**Hand-over: gate drive for a wafer-tool builder**

The customer builds transfer chambers for 300 mm wafers. They need a pneumatic drive for the slit valve between chamber and load lock. Gate, seat and chamber are theirs. Volume: 400 a year.

**It must fit**
- Flat bonnet face under the chamber, 410 x 60 mm. M8 threads 139 and 198 mm either side of the middle, in two rows 47 mm apart. Opening 360 x 22 mm with round ends, widened to 39 mm over the middle 90 mm.
- Slot 336 x 48 mm, its centre 128 mm above that face.
- Gate 59 mm high. Its back lies 5 mm behind the centre plane, with M6 threads 12 mm above and below its middle. The seat's land lies 13 mm in front of that plane and ends 60 mm below the slot's centre.
- Air at 0.45 to 0.6 MPa in 6 mm tube; 24 V signals.

**It must do**
- Leave the whole slot free when open.
- Never slide the seal on its seat, even if the gate is obstructed. The seal passes 1.0 to 1.5 mm clear and needs 0.7 mm of squeeze.
- Press with at least 1.6 kN at 0.45 MPa, and hold one atmosphere (2.0 kN) pushing the gate open.
- Stay open or shut if the air fails.
- Signal both ends, "shut" only when the gate would stay shut without air.
- Suit a chamber at 1e-6 Pa. Vacuum parts are baked at 150 °C, and the rest may come off for that. In service the drive sees 5 to 60 °C.
- Run one million cycles before the vacuum sealing is renewed.

**Limits**
- 340 mm deep below the bonnet face. No thicker than its 60 mm, because other modules stand on both sides.
- 15 kg, so that one technician can change it.
- Factory cost: 1,900 euros.

We have machining, grinding, clean assembly and helium testing in house. Outside we can call on foundries, forges, moulders, extruders, sheet metal and spring makers, welders, heat treaters and platers.

# The design

Distances along the rod are from the flange's air side unless stated.

## What the gate asks for

**1. Travel.** The rod that carries the gate reaches 30 mm above the gate's middle, and the slot reaches 24 mm below its own. Clearing it takes 54 mm, so I set 55 mm of straight travel.

**2. Press stroke.** The gate must close up to 1.5 mm of gap and squeeze the seal by 0.7 mm. Rod, rollers and frame also give under load. I allow 4.1 mm, which leaves 1.9 mm for play and flex in the worst case.

**3. Loads.** I expect about 2.2 kN on the locked seal. With one atmosphere against the gate I design for 3.2 kN: 2.0 kN of pressure and an estimated 1.2 kN left on the seal.

## Straight first, then a rock

**4. One rod that rocks.** The rod runs straight, stops on a pivot 20 mm from the flange, then rocks 1.4 degrees. The gate is 168 mm from the pivot: 168 x sin 1.4° = 4.1 mm.

A separate clamp cylinder at the rod's tail loses. With a 60 mm tail arm it must push 1.6 x 168 / 60 = 4.5 kN. At 0.45 MPa that is a 113 mm bore in a 60 mm space.

**5. A cam that locks.** Both motions come from one piston stroke of 64 mm. In its last 9 mm, two rollers run along curved slots in the carrier that holds the rod. The slots start at 23 degrees, while the gate is free, and end 3.5 degrees past centre. The locked cam force is 2.2 x 168 / 60 = 6.2 kN, and 6.2 kN x tan 3.5° = 380 N holds the rollers in without air. Four springs push them out with roughly 170 N.

**6. The 60 mm arm.** The pivots carry 3.2 x (168 + 60) / 60 = 12.2 kN, or 6.1 kN a roller. The 12 x 32 x 15 mm track roller is rated at 15 kN static, and I use at most half. A 40 mm arm would give 8.3 kN. A longer arm adds its length to the drive.

**7. Keys keep the order.** Springs alone could hold the rod straight in travel, but an obstructed gate would overcome them and rub. So a key on each flank of the carrier runs 0.1 mm under the track's upper wall. Only with the pivots seated does it stand under a notch and rise. With all play taken up, the rod's in its socket included, the gate strays about 0.4 mm of its 1.0 mm clearance.

## Air inside 60 mm

**8. Two 45 mm bores side by side.** At 0.45 MPa they push 2 x 1,590 mm² x 0.45 = 1,430 N. Over the clamp stroke the mean gain is 9 / 4.1 = 2.2, so 3.1 kN is available on average at the gate, before springs and friction. One bore of equal area needs 64 mm, more than the thickness allows. Two bores in line add 93 mm to a 303 mm drive and break the 340 mm limit.

**9. Open without air.** Atmosphere on the bellows pushes the rod shut: 45 mm mean diameter, 1,590 mm² x 0.1 MPa = 160 N. A sprung pin therefore drops ahead of one piston's collar at fully open, and closing air lifts it.

## Keeping the drive out of the vacuum

**10. A welded bellows.** A sliding rod seal is cheaper, but the rod would carry gas and grease into the chamber on each stroke. The 17-4PH bellows is 52 x 38 mm and works between 31 and 86 mm. Its 84 folds each move 55 / 84 = 0.65 mm. It starts in a 10 mm recess in the flange, which saves depth.

**11. Flange and rod.** Both are 304. The flange is 20 mm thick. Its dovetail seal line widens in the middle to go round the opening. The rod is 36 mm thick and relieved beside the seat's land. At the carrier's socket, where it is 35 mm, 3.2 kN x 181 mm / 4,200 mm³ = 138 MPa, against a yield of about 205 MPa.

**12. The drive lifts off.** Once the guards are off, four foot screws and the rod's cross pin release it, so the vacuum side can be baked alone once a clamp holds the rod.

## Hard steel only where rollers press

**13. Rails in aluminium plates.** The pivot roller presses on its track with about 1.0 GPa, which aluminium cannot bear. Hardening and grinding whole side plates would cost too much, so the cost aim decides for 15 mm rails of 440C on 6061 plates. The six rollers are one catalogue type for the same reason.

**14. Aluminium cylinder.** The block holds about 0.8 litres of metal. In steel it would add 4 kg and take the drive to nearly 17 kg.

**15. Guide rollers beside the cam rollers.** They share a 12 mm hardened shaft and pass the cam's reaction to the rails. The piston rods only push and pull, and float on clevis pins in the yoke.

**16. Sensing.** A flag on the shaft breaks a slotted photo sensor at each end. "Shut" comes 0.3 mm before the end of the stroke, "open" 0.7 mm before the other end.

## Making 400 a year

At this volume I cut from bar and plate and pay for no casting or moulding tools.
- **Flange, fixed ring:** milled. Pockets get round corners, the dovetail an entry hole, the weld lip room for a side cutter.
- **Plates, block, cover:** milled and anodised. Ducts are straight drillings from the port face.
- **Carrier, rails:** milled, hardened, then wire-cut and ground. They have no threads, and the tracks and slots go right through.
- **Yoke:** milled from 303, its shaft bore reamed in one pass.
- **Rod, pistons, piston rods, moving ring, wiper, bushes, lock pin:** turned. Seals get lead-ins.
- **Pivot pins, roller shaft:** cut from hardened shafting and grooved.
- **Guards, flag, lock cap:** laser-cut sheet; the flag is bent.
- **Bought:** track rollers, sensors, speed controllers, O-rings, wear bands, clips, dowels, screws. Bellows, springs, bumpers and label are made outside.

## Assembly: two halves that meet at the rod

1. Weld the bellows to its rings and leak test it.
2. Press the foot pins into the flange. Lay in the wiper and screw down the fixed ring with its O-ring.
3. Pass the rod in from the chamber side.
4. Separately, put springs and yoke in the carrier, compress them, slide the roller shaft through and lock it with its set screw.
5. Fit pivot pins, rollers, clips and flag.
6. Dowel and screw the rails to the plates, and close the plates over the rollers.
7. Build the cylinder, screw it between the plates, and press in the clevis pins.
8. Slide the drive onto rod and foot pins, tighten the feet, and press in the rod's pin.
9. Add guards, sensors, speed controllers and bonnet seal. Set the flag so that "shut" comes 0.3 mm before the end, cycle and leak test.

## Check against the brief

| Target | Verdict |
|---|---|
| Bonnet face, gate and seat | Met: eight 9 mm holes, two 6.6 mm holes, rod 0.6 mm clear of the land |
| Slot free | Met with air on: 55 - 54 mm, less 0.2 mm of play, leaves 0.8 mm clear. About 0.4 mm is left when the lock pin holds the gate; whether the length tolerances fit into that has to be worked out |
| Seal does not slide | To be tested with the gate obstructed; 0.6 mm clear in travel with all play taken up |
| 1.6 kN at 0.45 MPa | To be tested; estimate 1.9 to 2.3 kN on a stiff gate |
| Hold one atmosphere | To be tested; see the loads below |
| Stay put without air | To be tested, as it rests on the seal's force; estimate 380 N against 170 N when shut, pin when open |
| Signals at both ends | To be tested; "shut" comes where the lock's estimated 280 N outweighs the springs' 170 N, "open" with the rod 0.3 mm clear of the slot; see below |
| 1e-6 Pa, 150 °C bake | Missed for the bake: the drive must come off, and a service clamp must then hold the rod against the atmosphere's 160 N. How it grips rod and flange, and carries the gate's weight while the chamber is vented, has to be worked out; the model below has no such clamp. The vacuum is to be tested |
| One million cycles | To be tested on the bellows |
| 6 mm tube, 24 V | Met: push-in elbows for 6 mm tube, sensors for 5 to 24 V. The speed controllers take 1 MPa; the cylinder needs a proof test for the 0.6 MPa supply |
| 5 to 60 °C in service | To be tested |
| 340 mm deep | Met: 303 mm over the screw heads |
| 60 mm thick | Met: 60 mm at the flange, 59.7 mm over the guard screws |
| 15 kg | Met: 12.7 kg |
| 1,900 euros | Not costed; served by catalogue rollers, small rails and no tooling. Shop hours and suppliers' prices must be added up before release |

Trade-offs, with what they leave open:
- The cam's crest has a radius of only 2.7 mm. It bears about 1.9 GPa locked and 2.2 GPa at the peak, so its wear needs a test.
- The roller shaft sees 4.5 kN x 15 mm / 169 mm³ = 400 MPa at the peak, before the yoke's support. One foot screw on each plate sees about 4.4 kN locked and 6.4 kN at the peak. The shaft's fatigue limit, and the screws' class and preload, have to be settled before release.
- The cam passes its crest 1.14 mm before the end, but the lock outweighs the springs' 170 N only in the last 0.6 mm. With a trip at 1.1 mm, a gate that stops in between would read "shut" but not stay shut without air. Setting the flag 0.6 mm later would only just cure this and leave the blade 0.1 mm from the end of the plate's slot when open. So the "shut" sensor stands 0.8 mm nearer the flange and trips 1.1 - 0.8 = 0.3 mm before the end. There the cam is 2.6 degrees past centre, and the lock holds with 6.2 kN x tan 2.6° = 280 N.
- The piston rods push with their ends on the yoke, so play at the clevis pins costs no closing travel. Length tolerances can still leave the yoke short when the bumpers touch. The air's squeeze on the bumpers and the lock's own pull must bring it past the "shut" trip, which is to be tested.
- The "open" sensor trips 0.7 mm before the end, with the rod 55 - 54 - 0.7 = 0.3 mm clear of the slot. Placed 4.4 mm nearer the flange, it would trip 5.1 mm before the end, when the rod still covers 4 mm of the slot. Whether "open" stays on when only the lock pin holds the gate is to be tested, as about 0.4 - 0.3 = 0.1 mm is to spare.
- After an air failure the opening port must be filled first, to unload the lock pin. Otherwise the pin stays in and bears the whole thrust. The drive's instructions, still to be written, must give this order.

design.py (build123d, millimetres) builds the pieces and their assembly, and ends with product, the parts list, where each made piece names the folder of its shop programs. Its other words: bodies: what moves as one, the first standing still; joins: how the copies of a body hold; joints: a tree, each at 0 in the pose drawn; flexible: thin and springy; stops: copies that meet at the end of a range; loops: pins that close a linkage; springs: their two ends; order: each copy with the way it comes from, and how far; show: about six seconds of the product at work; stands: false if it is held, hung or bolted down; mounted: what a wall, door or bench holds; along: threaded on before the wire is fixed; part_of: the larger machine; yearly: how many are made in a year; spec: the ratings, loads, sizes and flows of such a product. Part 1 of 2:

FILE: design.py
"""Pneumatic slit valve drive: twin cylinder, roller and cam clamp, bellows-sealed rod on a bonnet flange."""
from math import radians, sin, tan

from build123d import *


# x runs from the flange's air side toward the cylinder; y and z count from the rod's axis.
HEIGHT = 60
AXIS_Z = HEIGHT / 2
EDGE = 0.5
QUENCH_R, GRIND = 0.762, 0.15  # inside corners and grinding stock of hardened pieces
PITCH = {2.5: 0.45, 3: 0.5, 4: 0.7, 5: 0.8, 6: 1, 8: 1.25, 9.73: 0.907}
CLEAR = {2.5: 2.7, 3: 3.4, 4: 4.5, 5: 5.5, 6: 6.6, 8: 9}
PRESS, SLIP = 0.02, 0.02  # a dowel's hole is so much smaller or larger

# Motion
LIFT, CAM_TRAVEL = 55, 9  # straight travel of the gate, then the pistons' further travel
STROKE = LIFT + CAM_TRAVEL
POSE = 14
TILT, LOCK = 1.4, 3.5  # the rod's rock, which also takes up its own spring and play, and the cam's angle past centre
PIVOT_SHUT, ARM = 20, 60  # the pivot's seat, and from there to the cam rollers
PIVOT_X = PIVOT_SHUT + LIFT - POSE
SHAFT_X = PIVOT_X + ARM + CAM_TRAVEL
ROLLER_D, ROLLER_W, PIN_D = 32, 15, 12  # track roller NATV 12
TYRE_W, RACE_D, SIDE_D, SIDE_T = 14, 18, 25, 2  # its outer ring runs between its own side plates
TRACK_W = ROLLER_D + 0.06

# The cam is one arc in the carrier's x and z. It starts steep, flattens as the gate's seal is squeezed, and ends past centre.
CAM_END = Vector(ARM, 0).rotate(Axis.Z, -TILT)
CAM_CHORD = Vector(ARM + CAM_TRAVEL, 0) - CAM_END
CAM_SWEEP = 2 * (CAM_CHORD.get_angle(Vector(1, 0)) + TILT + LOCK)
CAM_R = CAM_CHORD.length / 2 / sin(radians(CAM_SWEEP / 2))
CAM_CENTRE = CAM_END + Vector(0, CAM_R).rotate(Axis.Z, -TILT - LOCK)
CAM_OVERRUN = 1.5  # degrees, so that the bumpers end the stroke

# A key on each flank of the carrier runs under the track's upper wall, so the rod cannot tilt while it travels.
# With the pivots seated it rises into a notch, so they cannot leave their seats while the rod is tilted
KEY_FRONT, KEY_REAR, KEY_LOW, KEY_H, KEY_PLAY, KEY_R = 82, 87, 10, 5, 0.1, 0.15
KEY_TOP = TRACK_W / 2 - KEY_PLAY
KEY_LEAN = KEY_TOP / KEY_REAR  # its back and the notch's follow its swing about the pivot
NOTCH_L, NOTCH_TOP, NOTCH_R = 6.2, 18.5, 0.5

# Bonnet flange
FLANGE_L, FLANGE_T, FLANGE_CORNER = 410, 20, 1  # a 336 mm slot's gate passes inside its seal
BOLT_Y, BOLT_Z = (139, 198), 23.5
ROD_HOLE = 38.6
RECESS_L, RECESS_W, RECESS_R, RECESS_DEPTH = 76, 54, 12, 10
BONNET_CORD, DOVETAIL_W, DOVETAIL_DEPTH, DOVETAIL_ANGLE, DOVETAIL_ENTRY = 3.53, 6, 2.65, 60, 6.4  # AS568-272
DOVETAIL_LIP = 0.15  # the lips are broken, and electropolishing rounds them
DOVETAIL_MOUTH = DOVETAIL_W - 2 * (DOVETAIL_DEPTH - DOVETAIL_LIP) / tan(radians(DOVETAIL_ANGLE))
SEAL_END, SEAL_NARROW, SEAL_WIDE, SEAL_RAMP, SEAL_R = 184, 14.5, 23, (50, 95), 14  # it widens to pass the rod
SEAL_CORNERS = [(s * y, s * z) for s in (1, -1) for y, z in (
    (SEAL_RAMP[0], SEAL_WIDE), (-SEAL_RAMP[0], SEAL_WIDE), (-SEAL_RAMP[1], SEAL_NARROW),
    (-SEAL_END, SEAL_NARROW), (-SEAL_END, -SEAL_NARROW), (-SEAL_RAMP[1], -SEAL_NARROW))]

# Side plates and guards
PLATE_L, PLATE_T, PLATE_Y = 162, 20, 65
FOOT_T, FOOT_W, FOOT_SCREW_Y, WASHER_T = 15, 14, 92, 1.6
NECK_SCREW_X, NECK_SCREW_Z, NECK_BORE, NECK_SINK = (141.5, 155), 21, 9.5, 5.5
LAP_X, LAP_DEPTH = 135.5, 10  # the cylinder's posts lie between plate and rail
SLOT_X, SLOT_Z, SLOT_L, SLOT_W = 96.2, 2.5, 76, 4
CHANNEL_W, CHANNEL_DEPTH = 22, 6.5  # room for the pins' clips and the flag's screws
SENSOR_X, SENSOR_PITCH, SENSOR_EAR, SENSOR_FORK = (54.2, 142.4), 19, 3, 11.8
SENSOR_BEAM = SENSOR_FORK - 2.2  # from its screws
FOOT_TAP, NECK_TAP, SENSOR_TAP = 11, 12, 7  # thread depths
FOOT_PIN_D, FOOT_PIN_L = 6, 16  # sets each plate's height on the flange
CLIP_AT, CLIP_T = (118.5, -19.3), 1.1
GUARD_T, GUARD_Z, GUARD_LAP, GUARD_SCREW_X, GUARD_TAP = 1.21, 27, 7, (48, 110), 6.5
GUARD_L, GUARD_W, GUARD_R = PLATE_L - 1, 2 * (PLATE_Y + GUARD_LAP) - 0.6, 2
GUARD_SCREW_Y = PLATE_Y + GUARD_LAP / 2

# Guide rails: the pivot bears on the upper wall and the cam on the lower, each beside a dowel and between two screws
RAIL_FRONT, RAIL_REAR, RAIL_H, RAIL_T = 0.5, 161.5, 53, 15
RAIL_SCREW_X, RAIL_ROW, RAIL_BORE, RAIL_SINK, RAIL_TAP = {1: (9, 39, 75, 128), -1: (9, 60, 94, 128)}, 22.2, 8.6, 4.4, 11
DOWEL_X, DOWEL_ROW, DOWEL_D, DOWEL_L, DOWEL_DEPTH, DOWEL_SLOT = {1: 28, -1: 71}, 21.25, 6, 28, 13.5, 0.5

# Bellows, its rings and the wiper
BELLOWS_OD, BELLOWS_ID = 52, 38
BELLOWS_PLY, BELLOWS_FOLDS, BELLOWS_FREE = 0.1, 84, 72
LIP_H, LIP_T, LIP_ROOT = 2, 0.5, 48
RING_D, RING_W, RING_T, RING_SCREW, RING_TAP = 74, 53, 4, (30.5, 9), 6.2
MOVING_X, MOVING_T, MOVING_PLAY, MOVING_GROOVE_W = 7, 5.9, 0.1, 2.65  # behind the pivot, so that the bellows bends about a point within its length
BELLOWS_X = RING_T + LIP_H - RECESS_DEPTH
BELLOWS_L = PIVOT_X + MOVING_X - BELLOWS_X
FACE_SEAL_D, FACE_GROOVE_W, FACE_GROOVE_DEPTH = 47, 2.7, 1.5
WIPER_D, WIPER_T, WIPER_LAND, WIPER_FLOAT, WIPER_DEPTH = 41.2, 2.8, 1, 1, 3  # it fits the rod and floats with its tilt
WIPER_SEAT = WIPER_D + 2 * WIPER_FLOAT

# Carrier, from the pivot's axis; yoke, from the roller shaft's axis
CARRIER_FRONT, CARRIER_REAR, CARRIER_H, WEB_REAR = -13, 89.5, 48, 49
WEB_FRONT = MOVING_X + MOVING_T + MOVING_PLAY
FORK_IN, ARM_IN, ARM_OUT, ROOT_R = 31.8, 35, PLATE_Y - RAIL_T - 0.2, 1.524
PIN_SEAT, SHAFT_SEAT = PIN_D - 0.03, PIN_D + SLIP
YOKE_FRONT, YOKE_BACK, YOKE_REAR, YOKE_W = -8, 9.5, 19.5, 2 * (ARM_OUT - ROLLER_W)
CLEVIS_X, CLEVIS_W, CLEVIS_H, CLEVIS_PIN_X, CLEVIS_PIN_D = 8.5, 12.6, 24, 13.5, 4
SPRING_AT, SPRING_OD, SPRING_WIRE, SPRING_COILS, SPRING_FREE, SPRING_POCKET = (25.5, 15), 12.5, 1.2, 16, 80, 14
CARRIER_POCKET, YOKE_POCKET = 20, 15
SPRING_X = PIVOT_X + WEB_REAR - CARRIER_POCKET
SPRING_L = SHAFT_X + YOKE_FRONT + YOKE_POCKET - SPRING_X
E_CLIP_D, E_CLIP_BORE, E_CLIP_T, E_GROOVE_W, PIN_NOSE = 20, 10, 1.2, 1.25, 1.4  # DIN 6799
E_CLIP_Y = ARM_OUT + ROLLER_W + 0.05
PIN_END = E_CLIP_Y + E_GROOVE_W + PIN_NOSE
PIVOT_PIN_L, SHAFT_L = PIN_END - FORK_IN, 2 * PIN_END
SHAFT_D, SHAFT_CHAMFER, SHAFT_FLAT_Z, SHAFT_FLAT_W = PIN_D - 0.01, 0.3, 5.3, 10

# Valve rod, from the pivot's axis
ROD_L, TONGUE_T, TONGUE_TOP, TONGUE_CHAMFER = 198, 10, 15, 4
TONGUE_L, TONGUE_W, GATE_SCREW = 60, 40, (18, 42)  # takes a gate 59 high, bolted from behind
HEAD_D, HEAD_L, HEAD_TOP, HEAD_STEP = 50.8, 72, 19, 50  # the tongue thickens toward its root
RELIEF_L, RELIEF_Z = 95, -9  # keeps the rod off the seat's land
ROD_D, TAIL_D, TAIL_LEAD, TAIL_CHAMFER = 36, 35, 1.5, 0.6
TAIL_FIT, TAIL_END, SHOULDER = TAIL_D - 0.02, WEB_REAR + TAIL_LEAD, (ROD_D - TAIL_D) / 2
ROD_PIN_X, ROD_PIN_D, ROD_PIN_L = 34, 6, 45  # keys the gate parallel to its seat
PIN_MOUTH_D, PIN_MOUTH_ANGLE = 10, 120  # at the shank's height; lets the pin's hole pass the rod's O-ring unharmed
MOVING_BORE, MOVING_GROOVE_D, WIPER_BORE = TAIL_D + 0.05, TAIL_D + 3, ROD_D + 0.1

# Flag, from the roller shaft's axis. It cuts the beam only once the cam's lock outweighs the springs.
FLAG_T, FLAG_W, FLAG_R, FLAG_TRIP = 0.91, 6, 1, 0.3
FLAG_L = PLATE_Y + PLATE_T + 6 - PIN_END
FLAG_X = SENSOR_X[0] + SENSOR_BEAM - FLAG_TRIP + FLAG_W / 2 - PIVOT_SHUT - ARM
FLAG_BASE, FLAG_LOW, FLAG_ARM, FLAG_HIGH = 13, -4, 0.5, 6.5
FLAG_SCREW, FLAG_SLOT, FLAG_TAP = (2.4, 2), 8.7, 6.2  # it is set with a key through the plate's slot

# Cylinder, from the shoulder where the plates end
BLOCK_L, BLOCK_W, BLOCK_H = 110, 169, 59
COVER_T, COVER_H = 6, 58
PORT_X, PORT_Z, PORT_D = (8, 103), -13, 9.73  # Rc 1/8, its taper drawn parallel
PORT_TAP, PORT_DRILL = 9, (8.3, 12)
NECK_L, NECK_Y, POST_Y, POST_Z = 26, PLATE_Y + LAP_DEPTH, PLATE_Y + 0.3, 12
HEAD_X, HEAD_POCKET = 3, (120, 53, 10)  # room for carrier and yoke when open
BORE_D, BORE_Y, BORE_X = 45, 28, 17
DUCT_D, DUCT_L, FEED_D, FEED_Z, FEED_L = 4, BLOCK_W / 2 + BORE_Y + 3, 9, -16, 10  # each port feeds both bores
MOUTH_D, MOUTH_L = 46.6, 13  # lets the piston seals pass the port unharmed
MOUTH_LEAD = (MOUTH_D - BORE_D) / 2 / tan(radians(30))
BUSH_D, BUSH_L, GLAND_D, GLAND_W, ROD_CLEAR = 18, 8, 16.3, 3.4, 12.5
COVER_SCREW_Y, COVER_SCREW_Z, COVER_TAP, COVER_SEAL_D = (-56, 0, 56), 23, 12, 51
ELBOW_AXIS, ELBOW_L, NUT_AT, NUT_H = 12.5, 22, 21.5, 5.5  # speed controller, from the port's face
LABEL_AT, LABEL_SIZE = (53.3, -14.3), (36.5, 16.5, 0.1)

# Pistons and their rods
BUMPER_D, BUMPER_BORE, BUMPER_T, BUMPER_SEAT, BUMPER_SINK = 25.6, 17, 3, 26, 1.5
PISTON_D, PISTON_TAP, SPANNER_Y, SPANNER_HOLE = 44.6, 15, 16.5, (4, 4)
PISTON_L = BLOCK_L - BORE_X - STROKE - 2 * (BUMPER_T - BUMPER_SINK)
PISTON_OPEN = BORE_X + BUMPER_T - BUMPER_SINK + STROKE
PISTON_X = PLATE_L + PISTON_OPEN - POSE
BAND_X, BAND_W, BAND_ID, SEAL_X, SEAL_W, SEAL_ID = 2, 4, 42, 8, 4.7, 39
SKIRT_L, WAIST_D, COLLAR_X, COLLAR_D, COLLAR_RAMP = 14.5, 34, 21.5, 41, 3
PUSH_D, STUD_D, STUD_L, STUD_CHAMFER, UNDERCUT_D, UNDERCUT_W = 12, 8, 13, 1, 6.2, 2.15
PUSH_L = PISTON_X + BUMPER_SINK - SHAFT_X - CLEVIS_X
PUSH_FIT, BUSH_BORE, BUSH_FIT = PUSH_D - 0.04, PUSH_D + 0.05, BUSH_D + 0.04  # pressing closes the bush by 0.03
NOSE_D, NOSE_L, NOSE_LEAD = 10, 8.5, 2.5  # the eye passes the rod seal without touching it
EYE_D, EYE_X = 4.5, CLEVIS_PIN_X - CLEVIS_X + 0.1  # each rod floats on its pin, so only the rails guide the yoke

# End lock: a sprung pin drops in ahead of a piston's collar at fully open, and the closing air lifts it out
LOCK_NOSE_D, LOCK_BORE, LOCK_FLOOR, LOCK_LAND, LOCK_TRAVEL = 6, 14, 60, 10, 3.5
LOCK_X = PISTON_OPEN + COLLAR_X - 0.3 - LOCK_NOSE_D / 2
LOCK_NOSE_L = LOCK_FLOOR - BORE_Y - WAIST_D / 2 - 0.5
LOCK_STEM_L = BLOCK_W / 2 - LOCK_FLOOR - LOCK_LAND - LOCK_TRAVEL
LOCK_FIT, LOCK_GUIDE, LOCK_GROOVE_D, LOCK_GROOVE_W = LOCK_BORE - 0.1, LOCK_NOSE_D + 0.2, 11.4, 2
LOCK_MOUTH_D = 15.2  # lead-in for its seal
LOCK_LEAD = (LOCK_MOUTH_D - LOCK_BORE) / 2 / tan(radians(30))
LOCK_SPRING_OD, LOCK_WIRE, LOCK_COILS, LOCK_FREE, LOCK_SPRING_L = 11, 1, 5, 24, LOCK_STEM_L + LOCK_TRAVEL
CAP_SIZE, CAP_T, CAP_VENT, CAP_SCREW_Z, CAP_TAP = (18, 32, 3), 1.52, 2, 11, 6.5

UP = (Align.CENTER, Align.CENTER, Align.MIN)
DOWN = (Align.CENTER, Align.CENTER, Align.MAX)
FROM_X = (Align.MIN, Align.CENTER, Align.CENTER)
X, Y, Z = Vector(1, 0, 0), Vector(0, 1, 0), Vector(0, 0, 1)
SIDES = (-1, 1)

# Hole patterns, each in its piece's own coordinates
BOLTS = [(0, s * y, t * BOLT_Z) for y in BOLT_Y for s in SIDES for t in SIDES]
FOOT_SCREWS = [(0, s * FOOT_SCREW_Y, t * BOLT_Z) for s in SIDES for t in SIDES]
RING_SCREWS = [(s * RING_SCREW[0], t * RING_SCREW[1]) for s in SIDES for t in SIDES]
NECK_SCREWS = [(x, t * NECK_SCREW_Z) for x in NECK_SCREW_X for t in SIDES]
FOOT_PINS = [(0, s * FOOT_SCREW_Y, 0) for s in SIDES]
SENSOR_SCREWS = [(x, SLOT_Z + t * SENSOR_PITCH / 2) for x in SENSOR_X for t in SIDES]
GUARD_SCREWS = [(x, s * GUARD_SCREW_Y) for x in GUARD_SCREW_X for s in SIDES]
SPRINGS = [(s * SPRING_AT[0], t * SPRING_AT[1]) for s in SIDES for t in SIDES]
FLAG_SCREWS = [(s * FLAG_SCREW[0], FLAG_SCREW[1]) for s in SIDES]
CAP_SCREWS = [(0, t * CAP_SCREW_Z) for t in SIDES]
COVER_SCREWS = [(y, t * COVER_SCREW_Z) for y in COVER_SCREW_Y for t in SIDES]


def rail_screws(up):
    """The far plate and its rail are drawn turned over: their up is -1."""
    return [(x, up * t * RAIL_ROW) for t in SIDES for x in RAIL_SCREW_X[t]]


def dowels(up):
    return [(DOWEL_X[t], up * t * DOWEL_ROW) for t in SIDES]


def facing(normal, point):
    """A place whose z axis is the outward normal of a face."""
    return Plane(point, x_dir=Y if normal.X else X, z_dir=normal).location


def on(normal, points):
    return Locations(*[facing(normal, point) for point in points])


def sunk(d, depth):
    Cylinder(d / 2, depth, align=DOWN, mode=Mode.SUBTRACT)


def round_bottomed(d, depth):
    """A cutter for a blind hole in a hardened piece."""
    with BuildPart() as hole:
        Cylinder(d / 2, depth, align=DOWN)
        fillet(hole.edges().sort_by(Axis.Z)[0], QUENCH_R)
    return hole.part


def drilled(d, depth):
    sunk(d, depth)
    with Locations((0, 0, -depth)):
        Cone(0, d / 2, 0.3 * d, align=DOWN, mode=Mode.SUBTRACT)


def core(size):
    """The tap drill for a thread."""
    return round(size - PITCH[size] + 0.001, 1 if size > 3 else 2)


def core_depth(size, depth):
    return depth + 1.6 * PITCH[size]


def tapped(size, depth):
    sunk(size, depth)
    drilled(core(size), core_depth(size, depth))


def reamed(d, depth):
    """A blind seat for a dowel that goes in so deep."""
    sunk(d, depth + 0.5)
    drilled(round(d - 0.2, 1), depth + 1.1)


def bonnet_line():
    """The centre line of the bonnet seal in y and z."""
    with BuildSketch() as line:
        Polygon(*SEAL_CORNERS, align=None)
        fillet(line.vertices(), SEAL_R)
    return line.sketch


def cam_slot():
    with BuildSketch() as slot:
        with BuildLine(mode=Mode.PRIVATE):
            path = CenterArc(CAM_CENTRE, CAM_R, 270 - TILT - LOCK - CAM_OVERRUN, CAM_SWEEP + CAM_OVERRUN)
        SlotArc(path, TRACK_W)
    return slot.sketch


def rail_track():
    """The rollers' track in x and z; its round end is the pivot's seat."""
    with BuildSketch() as track:
        SlotCenterPoint((RAIL_REAR, 0), (PIVOT_SHUT + (TRACK_W - ROLLER_D) / 2, 0), TRACK_W)
    return track.sketch


def key_back(z):
    return KEY_REAR - KEY_LEAN * (z - KEY_TOP)


def rail_notch(up):
    """Corners (x, z, radius) of the notch that takes the key."""
    back = [(PIVOT_SHUT + KEY_PLAY + key_back(z), up * z, NOTCH_R) for z in (KEY_TOP - 1, NOTCH_TOP)]
    return [*back, *((PIVOT_SHUT + KEY_REAR - NOTCH_L, z, r) for _, z, r in back[::-1])]


def key_corner():
    """Corners (x, z, radius) of the cut that leaves the key's top and back."""
    return [(KEY_FRONT - 1, CARRIER_H / 2 + 2, 0), (KEY_FRONT - 1, KEY_TOP, 1), (KEY_REAR, KEY_TOP, KEY_R), (key_back(0), 0, 0), (key_back(0), CARRIER_H / 2 + 2, 0)]


def rounded_polygon(corners):
    with BuildSketch() as shape:
        with BuildLine():
            Polyline(*[(x, y) for x, y, _ in corners], close=True)
        make_face()
        for x, y, r in corners:
            if r:
                fillet(shape.vertices().sort_by_distance((x, y, 0))[0], r)
    return shape.sketch


def make_bonnet_flange():
    path = (Plane.YZ.offset(-FLANGE_T) * bonnet_line()).wire()
    flank = [(0, DOVETAIL_MOUTH / 2 + DOVETAIL_LIP), (DOVETAIL_LIP, DOVETAIL_MOUTH / 2), (DOVETAIL_DEPTH, DOVETAIL_W / 2)]
    with BuildPart() as flange:
        with Locations((-FLANGE_T / 2, 0, 0)):
            Box(FLANGE_T, FLANGE_L, HEIGHT)
        chamfer(flange.edges().filter_by(Axis.X), FLANGE_CORNER)
        chamfer(flange.edges().filter_by(Axis.X, reverse=True), EDGE)
        with BuildSketch(Plane.YZ):
            RectangleRounded(RECESS_L, RECESS_W, RECESS_R)
        extrude(amount=-RECESS_DEPTH, mode=Mode.SUBTRACT)
        with on(X, [(-RECESS_DEPTH, 0, 0)]):
            sunk(WIPER_SEAT, WIPER_DEPTH)
            sunk(ROD_HOLE, FLANGE_T)
        with on(X, [(-RECESS_DEPTH, y, z) for y, z in RING_SCREWS]):
            tapped(4, RING_TAP)
        with on(X, FOOT_SCREWS):
            tapped(6, FOOT_TAP)
        with on(X, FOOT_PINS):
            reamed(FOOT_PIN_D - PRESS, FOOT_PIN_L / 2)
        with on(X, BOLTS):
            CounterSinkHole(CLEAR[8] / 2, CLEAR[8] / 2 + EDGE, counter_sink_angle=90)
        with BuildSketch(Plane.XZ):
            with Locations((-FLANGE_T, SEAL_WIDE)):
                Polygon(*[(x, -z) for x, z in flank], *flank[::-1], align=None)
        sweep(path=path, mode=Mode.SUBTRACT)
        with on(-X, [(-FLANGE_T, 0, SEAL_WIDE)]):
            sunk(DOVETAIL_ENTRY, DOVETAIL_DEPTH)
    return flange.part


def make_side_plate(up=-1):
    """Its inner face lies on y = 0, and its foot stands out toward -y."""
    with BuildPart() as plate:
        with BuildSketch():
            Rectangle(PLATE_L, PLATE_T, align=(Align.MIN, Align.MAX))
            Rectangle(FOOT_T, PLATE_T + FOOT_W, align=(Align.MIN, Align.MAX))
        extrude(amount=HEIGHT / 2, both=True)
        with Locations(*[(PLATE_L / 2, 0, t * HEIGHT / 2) for t in SIDES]):
            Box(PLATE_L, 2 * GUARD_LAP, HEIGHT - 2 * GUARD_Z, mode=Mode.SUBTRACT)
        with Locations((LAP_X, 0, 0)):
            Box(PLATE_L, 2 * LAP_DEPTH, HEIGHT, align=FROM_X, mode=Mode.SUBTRACT)
        Box(PLATE_L, 2 * CHANNEL_DEPTH, CHANNEL_W, align=FROM_X, mode=Mode.SUBTRACT)
        for t in SIDES:
            with on(Z * t, [(x, -GUARD_LAP / 2, t * GUARD_Z) for x in GUARD_SCREW_X]):
                tapped(3, GUARD_TAP)
        with on(X, [(FOOT_T, PLATE_Y - FOOT_SCREW_Y, t * BOLT_Z) for t in SIDES]):
            sunk(CLEAR[6], FOOT_T)
        with on(-X, [(0, PLATE_Y - FOOT_SCREW_Y, 0)]):
            reamed(FOOT_PIN_D + SLIP, FOOT_PIN_L / 2)
        with on(-Y, [(x, -PLATE_T, z) for x, z in NECK_SCREWS]):
            CounterBoreHole(CLEAR[5] / 2, NECK_BORE / 2, NECK_SINK)
        with on(Y, [(x, 0, z) for x, z in rail_screws(up)]):
            tapped(4, RAIL_TAP)
        with on(Y, [(x, 0, z) for x, z in dowels(up)]):
            reamed(DOWEL_D - PRESS, DOWEL_DEPTH)
    return plate.part


def make_sensor_plate():
    blank = make_side_plate(1)
    with BuildPart() as plate:
        add(blank)
        with BuildSketch(Plane.XZ):
            with Locations((SLOT_X, SLOT_Z)):
                SlotOverall(SLOT_L, SLOT_W)
        extrude(amount=PLATE_T, mode=Mode.SUBTRACT)
        with on(-Y, [(x, -PLATE_T, z) for x, z in [*SENSOR_SCREWS, CLIP_AT]]):
            tapped(3, SENSOR_TAP)
    return plate.part


def make_guide_rail(up=1):
    track, notch = rail_track(), rounded_polygon(rail_notch(up))
    slotted, round_hole = dowels(up)
    with BuildPart() as counterbore:  # open to the rail's edge
        with BuildSketch():
            SlotCenterPoint((0, RAIL_BORE / 2), (0, 0), RAIL_BORE)
        extrude(amount=-RAIL_SINK)
        fillet(counterbore.edges().group_by(Axis.Z)[0], QUENCH_R)
    with BuildPart() as rail:
        with BuildSketch(Plane.XZ):
            with Locations((RAIL_FRONT, 0)):
                Rectangle(RAIL_REAR - RAIL_FRONT, RAIL_H, align=(Align.MIN, Align.CENTER))
            add([track, notch], mode=Mode.SUBTRACT)
            with Locations(round_hole):
                Circle((DOWEL_D + SLIP) / 2, mode=Mode.SUBTRACT)
            with Locations(slotted):
                SlotCenterToCenter(DOWEL_SLOT, DOWEL_D + SLIP, mode=Mode.SUBTRACT)
        extrude(amount=-RAIL_T)
        with Locations(*[facing(Y, (x, RAIL_T, z)) * Rot(0, 0, 180 * (z > 0)) for x, z in rail_screws(up)]):
            add(counterbore.part, mode=Mode.SUBTRACT)
            sunk(CLEAR[4], RAIL_T)
    return rail.part


def make_opposite_guide_rail():
    return make_guide_rail(-1)


def make_guard():
    with BuildPart() as guard:
        with BuildSketch():
            with Locations((PLATE_L / 2, 0)):
                RectangleRounded(GUARD_L, GUARD_W, GUARD_R)
            with Locations(*GUARD_SCREWS):
                Circle(CLEAR[3] / 2, mode=Mode.SUBTRACT)
        extrude(amount=GUARD_T)
    return guard.part


def make_valve_rod():
    shank, gate_face = HEAD_L - ROD_L, TONGUE_TOP - TONGUE_T
    under = rounded_polygon([(-1, -HEAD_D, 0), (RELIEF_L, -HEAD_D, 0), (RELIEF_L, RELIEF_Z, ROOT_R), (TONGUE_L, RELIEF_Z, 0), (TONGUE_L, gate_face, ROOT_R), (-1, gate_face, 0)])
    back = rounded_polygon([(0, TONGUE_TOP - TONGUE_CHAMFER, 0), (TONGUE_CHAMFER, TONGUE_TOP, 0), (HEAD_STEP, TONGUE_TOP, ROOT_R),
                            (HEAD_STEP, HEAD_TOP, 0), (HEAD_L, HEAD_TOP, 0), (HEAD_L, HEAD_D, 0), (0, HEAD_D, 0)])
    with BuildPart() as rod:
        with BuildSketch():
            Polygon((-ROD_L, 0), (TAIL_END, 0), (TAIL_END, TAIL_FIT / 2 - TAIL_CHAMFER), (WEB_REAR, TAIL_FIT / 2), (MOVING_X + SHOULDER, TAIL_FIT / 2),
                    (MOVING_X, ROD_D / 2), (shank, ROD_D / 2), (shank, HEAD_D / 2), (-ROD_L, HEAD_D / 2), align=None)
        revolve(axis=Axis.X)
        with Locations(*[(-ROD_L, s * TONGUE_W, 0) for s in SIDES]):
            Box(HEAD_L, TONGUE_W, HEAD_D, align=FROM_X, mode=Mode.SUBTRACT)
        with BuildSketch(Plane.XZ):
            with Locations((-ROD_L, 0)):
                add([under, back])
        extrude(amount=HEAD_D, both=True, mode=Mode.SUBTRACT)
        with on(Z, [(x - ROD_L, 0, TONGUE_TOP) for x in GATE_SCREW]):
            sunk(CLEAR[6], TONGUE_T)
        with Locations(*[facing(Z * t, (ROD_PIN_X, 0, t * ROD_D / 2)) for t in SIDES]):
            CounterSinkHole((ROD_PIN_D - PRESS) / 2, PIN_MOUTH_D / 2, counter_sink_angle=PIN_MOUTH_ANGLE)
    return rod.part


def make_carrier():
    slot, corner, pocket = cam_slot(), rounded_polygon(key_corner()), round_bottomed(SPRING_POCKET, CARRIER_POCKET)
    with BuildPart() as carrier:
        with Locations((CARRIER_FRONT, 0, 0)):
            Box(CARRIER_REAR - CARRIER_FRONT, 2 * ARM_OUT, CARRIER_H, align=FROM_X)
        with Locations((KEY_FRONT, 0, KEY_LOW)):
            Box(CARRIER_REAR - KEY_FRONT, 2 * (ARM_OUT + KEY_H), CARRIER_H / 2 - KEY_LOW, align=(Align.MIN, Align.CENTER, Align.MIN))
        with BuildSketch():
            for x, half in ((WEB_FRONT - ARM, FORK_IN), (WEB_REAR + ARM, ARM_IN)):
                with Locations((x, 0)):
                    RectangleRounded(2 * ARM, 2 * half, ROOT_R)
        extrude(amount=CARRIER_H, both=True, mode=Mode.SUBTRACT)
        with BuildSketch(Plane.XZ):
            add([slot, corner])
            Circle(PIN_SEAT / 2)
        extrude(amount=PLATE_Y, both=True, mode=Mode.SUBTRACT)
        with on(X, [(WEB_REAR, 0, 0)]):
            sunk(TAIL_D, WEB_REAR - WEB_FRONT)
        with on(X, [(WEB_REAR, y, z) for y, z in SPRINGS]):
            add(pocket, mode=Mode.SUBTRACT)
        with Locations((ROD_PIN_X, 0, 0)):
            Hole((ROD_PIN_D + SLIP) / 2)
    return carrier.part


def make_yoke():
    with BuildPart() as yoke:
        with Locations((YOKE_FRONT, 0, 0)):
            Box(YOKE_BACK - YOKE_FRONT, YOKE_W, CARRIER_H, align=FROM_X)
            Box(YOKE_REAR - YOKE_FRONT, YOKE_W, CLEVIS_H, align=FROM_X)
        with Locations((CLEVIS_X, 0, 0)):
            Box(YOKE_REAR, YOKE_W, CLEVIS_W, align=FROM_X, mode=Mode.SUBTRACT)
        with Locations(*[(CLEVIS_PIN_X, s * BORE_Y, 0) for s in SIDES]):
            Hole((CLEVIS_PIN_D - PRESS) / 2)
        with on(-X, [(YOKE_FRONT, y, z) for y, z in SPRINGS]):
            sunk(SPRING_POCKET, YOKE_POCKET)
        with on(Z, [(0, 0, CARRIER_H / 2)]):
            sunk(6, CARRIER_H / 2)
        with on(Y, [(0, YOKE_W / 2, 0)]):
            sunk(SHAFT_SEAT, YOKE_W)
    return yoke.part


def grooved_pin(d, length, grooves):
    """A pin along y from 0, with a groove for an E-clip at each of the given places."""
    with BuildPart() as pin:
        with BuildSketch():
            Rectangle(d / 2, length, align=Align.MIN)
            chamfer(vertices().group_by(Axis.X)[-1], SHAFT_CHAMFER)
            with Locations(*[(E_CLIP_BORE / 2, y) for y in grooves]):
                Rectangle(d, E_GROOVE_W, align=Align.MIN, mode=Mode.SUBTRACT)
        revolve(axis=Axis.Y)
    return pin.part


def make_pivot_pin():
    """Its outer end lies on y = 0."""
    return grooved_pin(PIN_D, PIVOT_PIN_L, [PIN_NOSE])


def make_roller_shaft():
    """Its flag end lies on y = 0."""
    blank = grooved_pin(SHAFT_D, SHAFT_L, [PIN_NOSE, SHAFT_L - PIN_NOSE - E_GROOVE_W])
    with BuildPart() as shaft:
        add(blank)
        with Locations((0, PIN_END, SHAFT_FLAT_Z)):
            Box(PIN_D, SHAFT_FLAT_W, PIN_D, align=UP, mode=Mode.SUBTRACT)
        with on(-Y, [(x, 0, z) for x, z in FLAG_SCREWS]):
            tapped(2.5, FLAG_TAP)
    return shaft.part


def flag_base():
    """Corners (x, z, radius) of the flag's base, from the blade's front edge round to its rear edge."""
    front, half = FLAG_X - FLAG_W / 2, FLAG_BASE / 2
    return [(front, FLAG_ARM, 0), (front, FLAG_LOW, FLAG_R), (half, FLAG_LOW, FLAG_R), (half, FLAG_HIGH, FLAG_R),
            (-half, FLAG_HIGH, FLAG_R), (-half, FLAG_ARM, FLAG_R), (front + FLAG_W, FLAG_ARM, 0)]


def make_flag():
    """Its base lies on the shaft's end, and its blade reaches through the plate's slot."""
    top, base = SLOT_Z + FLAG_T / 2, rounded_polygon(flag_base())
    side = rounded_polygon([(0, FLAG_ARM, 0), (0, top, 2 * FLAG_T), (-FLAG_L, top, 0), (-FLAG_L, top - FLAG_T, 0), (-FLAG_T, top - FLAG_T, FLAG_T), (-FLAG_T, FLAG_ARM, 0)])
    with BuildPart() as flag:
        with BuildSketch(Plane.XZ):
            add(base)
            with Locations((0, FLAG_SCREW[1])):
                SlotOverall(FLAG_SLOT, CLEAR[2.5], mode=Mode.SUBTRACT)
        extrude(amount=FLAG_T)
        with BuildSketch(Plane.YZ.offset(FLAG_X)):
            add(side)
        extrude(amount=FLAG_W / 2, both=True)
    return flag.part


def make_tube(outer, inner, length):
    with BuildPart() as tube:
        Cylinder(outer / 2, length, align=UP)
        Hole(inner / 2)
    return tube.part


def make_bellows():
    # The envelope of its folds
    return make_tube(BELLOWS_OD, BELLOWS_ID, BELLOWS_L)


def make_spring():
    # The envelope of its coils
    return make_tube(SPRING_OD, SPRING_OD - 2 * SPRING_WIRE, SPRING_L)


def make_bumper():
    return make_tube(BUMPER_D, BUMPER_BORE, BUMPER_T)


def face_groove(d):
    Cylinder((d + FACE_GROOVE_W) / 2, FACE_GROOVE_DEPTH, align=DOWN, mode=Mode.SUBTRACT)
    Cylinder((d - FACE_GROOVE_W) / 2, FACE_GROOVE_DEPTH, align=DOWN)


def make_fixed_ring():
    with BuildPart() as ring:
        with BuildSketch(Plane.YZ):
            Circle(RING_D / 2)
            Rectangle(RING_D, RING_W, mode=Mode.INTERSECT)
            with Locations(*RING_SCREWS):
                Circle(CLEAR[4] / 2, mode=Mode.SUBTRACT)
        extrude(amount=RING_T)
        with on(X, [(RING_T, 0, 0)]):
            Cylinder(LIP_ROOT / 2, LIP_H, align=UP)
        with on(X, [(RING_T + LIP_H, 0, 0)]):
            Cylinder(BELLOWS_OD / 2, LIP_T, align=DOWN)
        with on(-X, [(0, 0, 0)]):
            face_groove(FACE_SEAL_D)
            Hole(ROD_HOLE / 2)
    return ring.part


def make_moving_ring():
    with BuildPart() as ring:
        with BuildSketch(Plane.YZ):
            Circle(BELLOWS_OD / 2)
            Circle(MOVING_BORE / 2, mode=Mode.SUBTRACT)
        extrude(amount=MOVING_T)
        chamfer(ring.edges().filter_by(GeomType.CIRCLE).group_by(SortBy.RADIUS)[0].sort_by(Axis.X)[0], SHOULDER)
        with BuildSketch(Plane.YZ.offset(LIP_T)):
            Circle(BELLOWS_OD / 2)
            Circle(LIP_ROOT / 2, mode=Mode.SUBTRACT)
        extrude(amount=LIP_H - LIP_T, mode=Mode.SUBTRACT)
        with on(X, [(MOVING_T / 2, 0, 0)]):
            Cylinder(MOVING_GROOVE_D / 2, MOVING_GROOVE_W, mode=Mode.SUBTRACT)
    return ring.part


def make_wiper():
    with BuildPart() as wiper:
        with BuildSketch():
            Polygon((0, WIPER_BORE / 2), (WIPER_LAND, WIPER_BORE / 2), (WIPER_T, BELLOWS_ID / 2), (WIPER_T, WIPER_D / 2), (0, WIPER_D / 2), align=None)
        revolve(axis=Axis.X)
    return wiper.part


def make_cylinder_block():
    with BuildPart() as block:
        with BuildSketch(Plane.YZ):
            Rectangle(BLOCK_W, BLOCK_H)
        extrude(amount=BLOCK_L)
        with BuildSketch(Plane.YZ):  # room for rails and roller shaft leaves four posts
            Rectangle(2 * NECK_Y, 2 * GUARD_Z)
            Rectangle(2 * POST_Y, BLOCK_H, mode=Mode.SUBTRACT)
            Rectangle(BLOCK_W, 2 * POST_Z, mode=Mode.SUBTRACT)
        extrude(amount=-NECK_L)
        with BuildSketch(Plane.YZ):
            RectangleRounded(*HEAD_POCKET)
        extrude(amount=HEAD_X, mode=Mode.SUBTRACT)
        with on(X, [(BLOCK_L, s * BORE_Y, 0) for s in SIDES]):
            sunk(BORE_D, BLOCK_L - BORE_X)
            sunk(MOUTH_D, MOUTH_L)
            with Locations((0, 0, -MOUTH_L)):
                Cone(BORE_D / 2, MOUTH_D / 2, MOUTH_LEAD, align=DOWN, mode=Mode.SUBTRACT)
        with on(-X, [(HEAD_X, s * BORE_Y, 0) for s in SIDES]):
            sunk(BUSH_D, BUSH_L)
            sunk(GLAND_D, BUSH_L + GLAND_W)
            sunk(ROD_CLEAR, BORE_X - HEAD_X)
        with on(-Y, [(x, -BLOCK_W / 2, PORT_Z) for x in PORT_X]):
            sunk(PORT_D, PORT_TAP)
            drilled(*PORT_DRILL)
            drilled(DUCT_D, DUCT_L)
        with on(X, [(BORE_X, s * BORE_Y, FEED_Z) for s in SIDES]):
            sunk(FEED_D, FEED_L)
        with on(Y, [(LOCK_X, BLOCK_W / 2, 0)]):
            sunk(LOCK_BORE, BLOCK_W / 2 - LOCK_FLOOR)
            sunk(LOCK_GUIDE, BLOCK_W / 2 - BORE_Y)
            Cone(LOCK_BORE / 2, LOCK_MOUTH_D / 2, LOCK_LEAD, align=DOWN, mode=Mode.SUBTRACT)
        with on(Y, [(LOCK_X, BLOCK_W / 2, z) for _, z in CAP_SCREWS]):
            tapped(3, CAP_TAP)
        for s in SIDES:
            with on(Y * s, [(x - PLATE_L, s * NECK_Y, z) for x, z in NECK_SCREWS]):
                tapped(5, NECK_TAP)
        with on(X, [(BLOCK_L, y, z) for y, z in COVER_SCREWS]):
            tapped(5, COVER_TAP)
    return block.part


def make_end_cover():
    with BuildPart() as cover:
        with BuildSketch(Plane.YZ):
            Rectangle(BLOCK_W, COVER_H)
            with Locations(*COVER_SCREWS):
                Circle(CLEAR[5] / 2, mode=Mode.SUBTRACT)
        extrude(amount=COVER_T)
        with on(-X, [(0, s * BORE_Y, 0) for s in SIDES]):
            face_groove(COVER_SEAL_D)
    return cover.part


def make_piston():
    with BuildPart() as piston:
        with BuildSketch():
            Rectangle(PISTON_L, COLLAR_D / 2, align=Align.MIN)
            chamfer(vertices().group_by(Axis.X)[-1].sort_by(Axis.Y)[-1], COLLAR_RAMP)
            Rectangle(SKIRT_L, PISTON_D / 2, align=Align.MIN)
            for x, width, d in ((BAND_X, BAND_W, BAND_ID), (SEAL_X, SEAL_W, SEAL_ID), (SKIRT_L, COLLAR_X - SKIRT_L, WAIST_D)):
                with Locations((x, d / 2)):
                    Rectangle(width, PISTON_D, align=Align.MIN, mode=Mode.SUBTRACT)
        revolve(axis=Axis.X)
        with Locations(facing(-X, (0, 0, 0)), facing(X, (PISTON_L, 0, 0))):
            sunk(BUMPER_SEAT, BUMPER_SINK)
        with on(-X, [(BUMPER_SINK, 0, 0)]):
            tapped(STUD_D, PISTON_TAP)
        with on(-X, [(0, s * SPANNER_Y, 0) for s in SIDES]):
            drilled(*SPANNER_HOLE)
    return piston.part


def make_piston_rod():
    with BuildPart() as rod:
        with BuildSketch():
            Polygon((0, 0), (PUSH_L, 0), (PUSH_L, PUSH_FIT / 2), (NOSE_L + NOSE_LEAD, PUSH_FIT / 2), (NOSE_L, NOSE_D / 2), (0, NOSE_D / 2), align=None)
            with Locations((PUSH_L, 0)):
                Rectangle(UNDERCUT_W, UNDERCUT_D / 2, align=Align.MIN)
            with Locations((PUSH_L + UNDERCUT_W, 0)):
                Rectangle(STUD_L - UNDERCUT_W, STUD_D / 2, align=Align.MIN)
            chamfer(vertices().group_by(Axis.X)[0].sort_by(Axis.Y)[-1], EDGE)
            chamfer(vertices().group_by(Axis.X)[-1].sort_by(Axis.Y)[-1], STUD_CHAMFER)
        revolve(axis=Axis.X)
        with Locations((EYE_X, 0, 0)):
            Hole(EYE_D / 2)
    return rod.part


def make_lock_pin():
    """Its piston stands on z = 0, and its nose points down."""
    with BuildPart() as pin:
        with BuildSketch(Plane.XZ):
            with Locations((0, -LOCK_NOSE_L)):
                Rectangle(LOCK_NOSE_D / 2, LOCK_NOSE_L + LOCK_LAND + LOCK_STEM_L, align=Align.MIN)
            chamfer(vertices().group_by(Axis.X)[-1], EDGE)
            Rectangle(LOCK_FIT / 2, LOCK_LAND, align=Align.MIN)
            with Locations((LOCK_GROOVE_D / 2, LOCK_LAND / 2)):
                Rectangle(LOCK_BORE, LOCK_GROOVE_W, align=(Align.MIN, Align.CENTER), mode=Mode.SUBTRACT)
        revolve(axis=Axis.Z)
    return pin.part


def make_lock_spring():
    # The envelope of its coils
    return make_tube(LOCK_SPRING_OD, LOCK_SPRING_OD - 2 * LOCK_WIRE, LOCK_SPRING_L)


def make_lock_cap():
    with BuildPart() as cap:
        with BuildSketch():
            RectangleRounded(*CAP_SIZE)
            Circle(CAP_VENT / 2, mode=Mode.SUBTRACT)
            with Locations(*CAP_SCREWS):
                Circle(CLEAR[3] / 2, mode=Mode.SUBTRACT)
        extrude(amount=CAP_T)
    return cap.part


def make_rod_bush():
    with BuildPart() as bush:
        with BuildSketch(Plane.YZ):
            Circle(BUSH_FIT / 2)
            Circle(BUSH_BORE / 2, mode=Mode.SUBTRACT)
        extrude(amount=BUSH_L)
        chamfer(bush.edges().filter_by(GeomType.CIRCLE).group_by(SortBy.RADIUS)[-1].sort_by(Axis.X)[-1], EDGE)
    return bush.part


def make_label():
    with BuildPart() as label:
        Box(*LABEL_SIZE, align=UP)
    return label.part


# Bought parts

def hex_socket(across_flats, top, depth):
    with BuildSketch(Plane.XY.offset(top), mode=Mode.PRIVATE) as socket:
        RegularPolygon(across_flats / 2, 6, major_radius=False)
    return extrude(socket.sketch, -depth, mode=Mode.PRIVATE)


def make_cap_screw(d, length):
    head, key = {2.5: (4.5, 2), 4: (7, 3), 5: (8.5, 4), 6: (10, 5)}[d]
    with BuildPart() as screw:
        Cylinder(head / 2, d, align=UP)
        chamfer(screw.edges().sort_by(Axis.Z)[-1], d / 12)
        Cylinder(d / 2, length, align=DOWN)
        add(hex_socket(key, d, 0.55 * d), mode=Mode.SUBTRACT)
    return screw.part


def make_button_screw():
    with BuildPart() as screw:
        Cylinder(2.85, 1.65, align=UP)
        fillet(screw.edges().sort_by(Axis.Z)[-1], 1.4)
        Cylinder(1.5, 6, align=DOWN)
        add(hex_socket(2, 1.65, 1.1), mode=Mode.SUBTRACT)
    return screw.part


def make_pan_screw():
    with BuildPart() as screw:
        Cylinder(2.8, 2.4, align=UP)
        fillet(screw.edges().sort_by(Axis.Z)[-1], 1.2)
        Cylinder(1.5, 8, align=DOWN)
        with Locations(*[Location((0, 0, 2.4), (0, 0, angle)) for angle in (0, 90)]):
            Box(3.2, 0.9, 1.5, align=DOWN, mode=Mode.SUBTRACT)
    return screw.part


def make_set_screw():
    with BuildPart() as screw:
        Cylinder(3, 16, align=DOWN)
        chamfer(screw.edges().sort_by(Axis.Z)[0], 0.6)
        add(hex_socket(3, 0, 3.5), mode=Mode.SUBTRACT)
    return screw.part


def make_split_ring(outer, inner, length):
    with BuildPart() as ring:
        Cylinder(outer / 2, length, align=UP)
        Hole(inner / 2)
        Box(0.6, outer, length, align=(Align.CENTER, Align.MIN, Align.MIN), mode=Mode.SUBTRACT)
    return ring.part


def make_dowel(d, length):
    with BuildPart() as dowel:
        Cylinder(d / 2, length, align=UP)
        chamfer(dowel.edges().filter_by(GeomType.CIRCLE), d / 12)
    return dowel.part


def make_e_clip():
    """Its mouth points to +y."""
    with BuildPart() as clip:
        Cylinder(E_CLIP_D / 2, E_CLIP_T, align=UP)
        Hole(E_CLIP_BORE / 2)
        Box(0.85 * E_CLIP_BORE, E_CLIP_D, E_CLIP_T, align=(Align.CENTER, Align.MIN, Align.MIN), mode=Mode.SUBTRACT)
    return clip.part


def make_roller_sleeve():
    """A track roller's inner ring with its side plates, about its middle; the needles are left out"""
    with BuildPart() as sleeve:
        Cylinder(RACE_D / 2, ROLLER_W)
        with Locations(*[(0, 0, s * (ROLLER_W - SIDE_T) / 2) for s in SIDES]):
            Cylinder(SIDE_D / 2, SIDE_T)
        Hole((PIN_D + SLIP) / 2)
    return sleeve.part


def make_roller():
    with BuildPart() as roller:
        Cylinder(ROLLER_D / 2, TYRE_W)
        Hole(RACE_D / 2 + 0.02)
        with Locations(*[(0, 0, s * (ROLLER_W - SIDE_T) / 2) for s in SIDES]):
            Cylinder(SIDE_D / 2 + 0.2, SIDE_T + 0.1, mode=Mode.SUBTRACT)
    return roller.part


def make_o_ring(bore, cord):
    with BuildPart() as ring:
        Torus((bore + cord) / 2, cord / 2)
    return ring.part


def make_bonnet_ring():
    path = bonnet_line().wire()
    with BuildPart() as ring:
        with BuildSketch(Plane(path @ 0, z_dir=path % 0)):
            Circle(BONNET_CORD / 2)
        sweep(path=path)
    return ring.part


def make_sensor():
    """Slotted photo sensor, L form: its fork points to +x, its plug away from the plate."""
    with BuildPart() as sensor:
        Box(6.6, 25.4, SENSOR_EAR, align=UP)
        with Locations((SENSOR_FORK - 7.8, 0, 0)):
            Box(15.6, 13.2, 6.4, align=UP)
        chamfer(sensor.edges().filter_by(Axis.Z).group_by(Axis.X)[-1], 0.6)
        with Locations((-0.8, 0, 0)):
            Box(6, 13.2, 9, align=UP)
        with Locations((8.2, 0, 0)):
            Box(10, 5.2, 6.4, align=UP, mode=Mode.SUBTRACT)
        with GridLocations(0, SENSOR_PITCH, 1, 2):
            Hole(1.6)
    return sensor.part


def make_sensor_pin():
    with BuildPart() as pin:
        Box(1, 1.5, 6, align=UP)
    return pin.part


def make_cable_clip():
    with BuildPart() as clip:
        with BuildSketch(Plane.XZ):
            with Locations((10.6, 4)):
                Circle(4)
            with Locations((-4.7, 0)):
                Rectangle(15.3, 2 * CLIP_T, align=Align.MIN)
            with Locations((10.6, 4)):
                Circle(4 - CLIP_T, mode=Mode.SUBTRACT)
        extrude(amount=4.7, both=True)
        fillet(clip.edges().filter_by(Axis.Z).group_by(Axis.X)[0], 4.6)
        Hole(1.7)
    return clip.part


def make_controller_stem():
    """Speed controller: R 1/8 stem with its hexagon and needle knob; the port's face lies on z = 0."""
    with BuildPart() as stem:
        with BuildSketch(Plane.XY.offset(NUT_AT)):
            RegularPolygon(6, 6, major_radius=False, rotation=30)
        extrude(amount=-3)
        with Locations((0, 0, NUT_AT)):
            Cone(11.1, 5.9, 3, align=DOWN, mode=Mode.INTERSECT)
        with Locations((0, 0, NUT_AT + NUT_H)):
            Cylinder(3.7, 3.5, align=UP)
        chamfer(stem.edges().sort_by(Axis.Z)[-1], 0.5)
        Cylinder(PORT_D / 2, 6.5, align=DOWN)
        Cylinder(6, 3, align=UP)
        Cylinder(4.5, NUT_AT, align=UP)
        Cylinder(2.5, NUT_AT + NUT_H, align=UP)
        with Locations((0, 0, ELBOW_AXIS + 2.5)):
            sunk(4.5, NUT_AT + 2)
        with on(Y, [(0, 5, ELBOW_AXIS)]):
            sunk(3.5, 5)
    return stem.part


def make_controller_elbow():
    with BuildPart() as elbow:
        with Locations((0, 0, 3)):
            Cylinder(7.2, NUT_AT - 6, align=UP)
        with on(Y, [(0, 0, ELBOW_AXIS)]):
            Cylinder(5.5, ELBOW_L - 4.2, align=UP)
            Cylinder(4, ELBOW_L, align=UP)
        with on(Y, [(0, ELBOW_L, ELBOW_AXIS)]):
            Cylinder(5.4, 1.5, align=DOWN)
            sunk(6, 13)
            sunk(3.5, ELBOW_L)
        Hole(4.5)
    return elbow.part


def make_controller_nut():
    with BuildPart() as nut:
        Cylinder(4.8, NUT_H, align=UP)
        fillet(nut.edges().sort_by(Axis.Z)[-1], 0.6)
        with PolarLocations(4.8, 24):  # knurl
            Box(0.5, 0.5, NUT_H, rotation=(0, 0, 45), align=UP, mode=Mode.SUBTRACT)
        Hole(2.5)
    return nut.part


def at(normal, x, y, z):
    """A place in the product, from coordinates about the rod's axis."""
    return facing(normal, (x, y, AXIS_Z + z))


def along(x, y=0):
    return Pos(x, y, AXIS_Z)


def copies(name, first, last=None):
    return [f"{name}-{n}" for n in (range(first, last + 1) if last else range(1, first + 1))]

OUTER_Y = PLATE_Y + PLATE_T
COVER_X = PLATE_L + BLOCK_L
CAM_ROLLER_Y, TRACK_ROLLER_Y = ARM_OUT - ROLLER_W / 2, ARM_OUT + ROLLER_W / 2
WIPER_X = -RECESS_DEPTH - (WIPER_DEPTH + WIPER_T) / 2
LOCK_AT = PLATE_L + LOCK_X

if __name__ == "__main__":
    hands = {1: along(0, -PLATE_Y), -1: along(0, PLATE_Y) * Rot(180, 0, 0)}
    sensors = [at(-Y, x, -OUTER_Y, SLOT_Z) * Rot(0, 0, turn) for x, turn in zip(SENSOR_X, (0, 180))]
    ports = [at(-Y, PLATE_L + x, -BLOCK_W / 2, PORT_Z) for x in PORT_X]
    bores = [s * BORE_Y for s in SIDES]
    pivots, cams, guides = ([at(Y, x, s * y, 0) for s in SIDES] for x, y in ((PIVOT_X, TRACK_ROLLER_Y), (SHAFT_X, CAM_ROLLER_Y), (SHAFT_X, TRACK_ROLLER_Y)))
    guard, spring, bumper, pivot_pin = make_guard(), make_spring(), make_bumper(), make_pivot_pin()
    piston, piston_rod, bush = make_piston(), make_piston_rod(), make_rod_bush()
    roller, sleeve, e_clip = make_roller(), make_roller_sleeve(), make_e_clip()
    band = make_split_ring(BORE_D - 0.05, BAND_ID, BAND_W - 0.1)
    dowel, foot_pin, clevis_pin = make_dowel(DOWEL_D, DOWEL_L), make_dowel(FOOT_PIN_D, FOOT_PIN_L), make_dowel(CLEVIS_PIN_D, CLEVIS_H)
    cover_ring, piston_seal, rod_seal = make_o_ring(COVER_SEAL_D - 2, 2), make_o_ring(SEAL_ID, 3.5), make_o_ring(PUSH_D, 2.5)
    m6x25, m5x16, m5x12, m4x20, m4x8, m25x6 = (make_cap_screw(*size) for size in ((6, 25), (5, 16), (5, 12), (4, 20), (4, 8), (2.5, 6)))
    button, pan, washer = make_button_screw(), make_pan_screw(), make_split_ring(11.8, 6.1, WASHER_T)
    sensor, pin = make_sensor(), make_sensor_pin()
    stem, elbow, nut, ferrule = make_controller_stem(), make_controller_elbow(), make_controller_nut(), make_tube(11, 8, 1.6)
    assembly = Compound(children=[
        along(0) * make_bonnet_flange(),  # Bonnet flange-1
        at(X, DOVETAIL_DEPTH - BONNET_CORD / 2 - FLANGE_T, 0, 0) * make_bonnet_ring(),  # Bonnet O-ring-1
        *[at(X, -FOOT_PIN_L / 2, y, z) * foot_pin for _, y, z in FOOT_PINS],  # Foot pin
        along(WIPER_X) * make_wiper(),  # Wiper-1
        at(X, FACE_GROOVE_DEPTH / 2 - RECESS_DEPTH, 0, 0) * make_o_ring(FACE_SEAL_D - 2, 2),  # Face O-ring-1
        along(-RECESS_DEPTH) * make_fixed_ring(),  # Fixed ring-1
        *[at(X, RING_T - RECESS_DEPTH, y, z) * m4x8 for y, z in RING_SCREWS],  # Ring screw
        at(X, BELLOWS_X, 0, 0) * make_bellows(),  # Bellows-1
        along(PIVOT_X + MOVING_X) * make_moving_ring(),  # Moving ring-1
        at(X, PIVOT_X + MOVING_X + MOVING_T / 2, 0, 0) * make_o_ring(TAIL_D, 2),  # Rod O-ring-1
        along(PIVOT_X) * make_valve_rod(),  # Valve rod-1
        along(PIVOT_X) * make_carrier(),  # Carrier-1
        at(Z, PIVOT_X + ROD_PIN_X, 0, -ROD_PIN_L / 2) * make_dowel(ROD_PIN_D, ROD_PIN_L),  # Rod pin-1
        *[along(PIVOT_X, s * PIN_END) * Rot(0, 0, 180 * (s > 0)) * pivot_pin for s in SIDES],  # Pivot pin
        *[place * roller for place in pivots],  # Pivot roller
        *[place * roller for place in cams],  # Cam roller
        *[place * roller for place in guides],  # Guide roller
        *[place * sleeve for place in pivots + cams + guides],  # Roller sleeve
        *[at(Y * s, x, s * E_CLIP_Y, 0) * e_clip for x in (PIVOT_X, SHAFT_X) for s in SIDES],  # E-clip
        *[at(X, SPRING_X, y, z) * spring for y, z in SPRINGS],  # Spring
        along(SHAFT_X) * make_yoke(),  # Yoke-1
        along(SHAFT_X, -PIN_END) * make_roller_shaft(),  # Roller shaft-1
        at(Z, SHAFT_X, 0, SHAFT_FLAT_Z + 16) * make_set_screw(),  # Set screw-1
        along(SHAFT_X, -PIN_END) * make_flag(),  # Flag-1
        *[at(-Y, SHAFT_X + x, -PIN_END - FLAG_T, z) * m25x6 for x, z in FLAG_SCREWS],  # Flag screw
        *[at(Z, SHAFT_X + CLEVIS_PIN_X, y, -CLEVIS_H / 2) * clevis_pin for y in bores],  # Clevis pin
        along(PLATE_L) * make_cylinder_block(),  # Cylinder block-1
        *[along(PLATE_L + HEAD_X, y) * bush for y in bores],  # Rod bush
        *[at(X, PLATE_L + HEAD_X + BUSH_L + GLAND_W / 2, y, 0) * rod_seal for y in bores],  # Rod seal
        *[along(SHAFT_X + CLEVIS_X, y) * piston_rod for y in bores],  # Piston rod
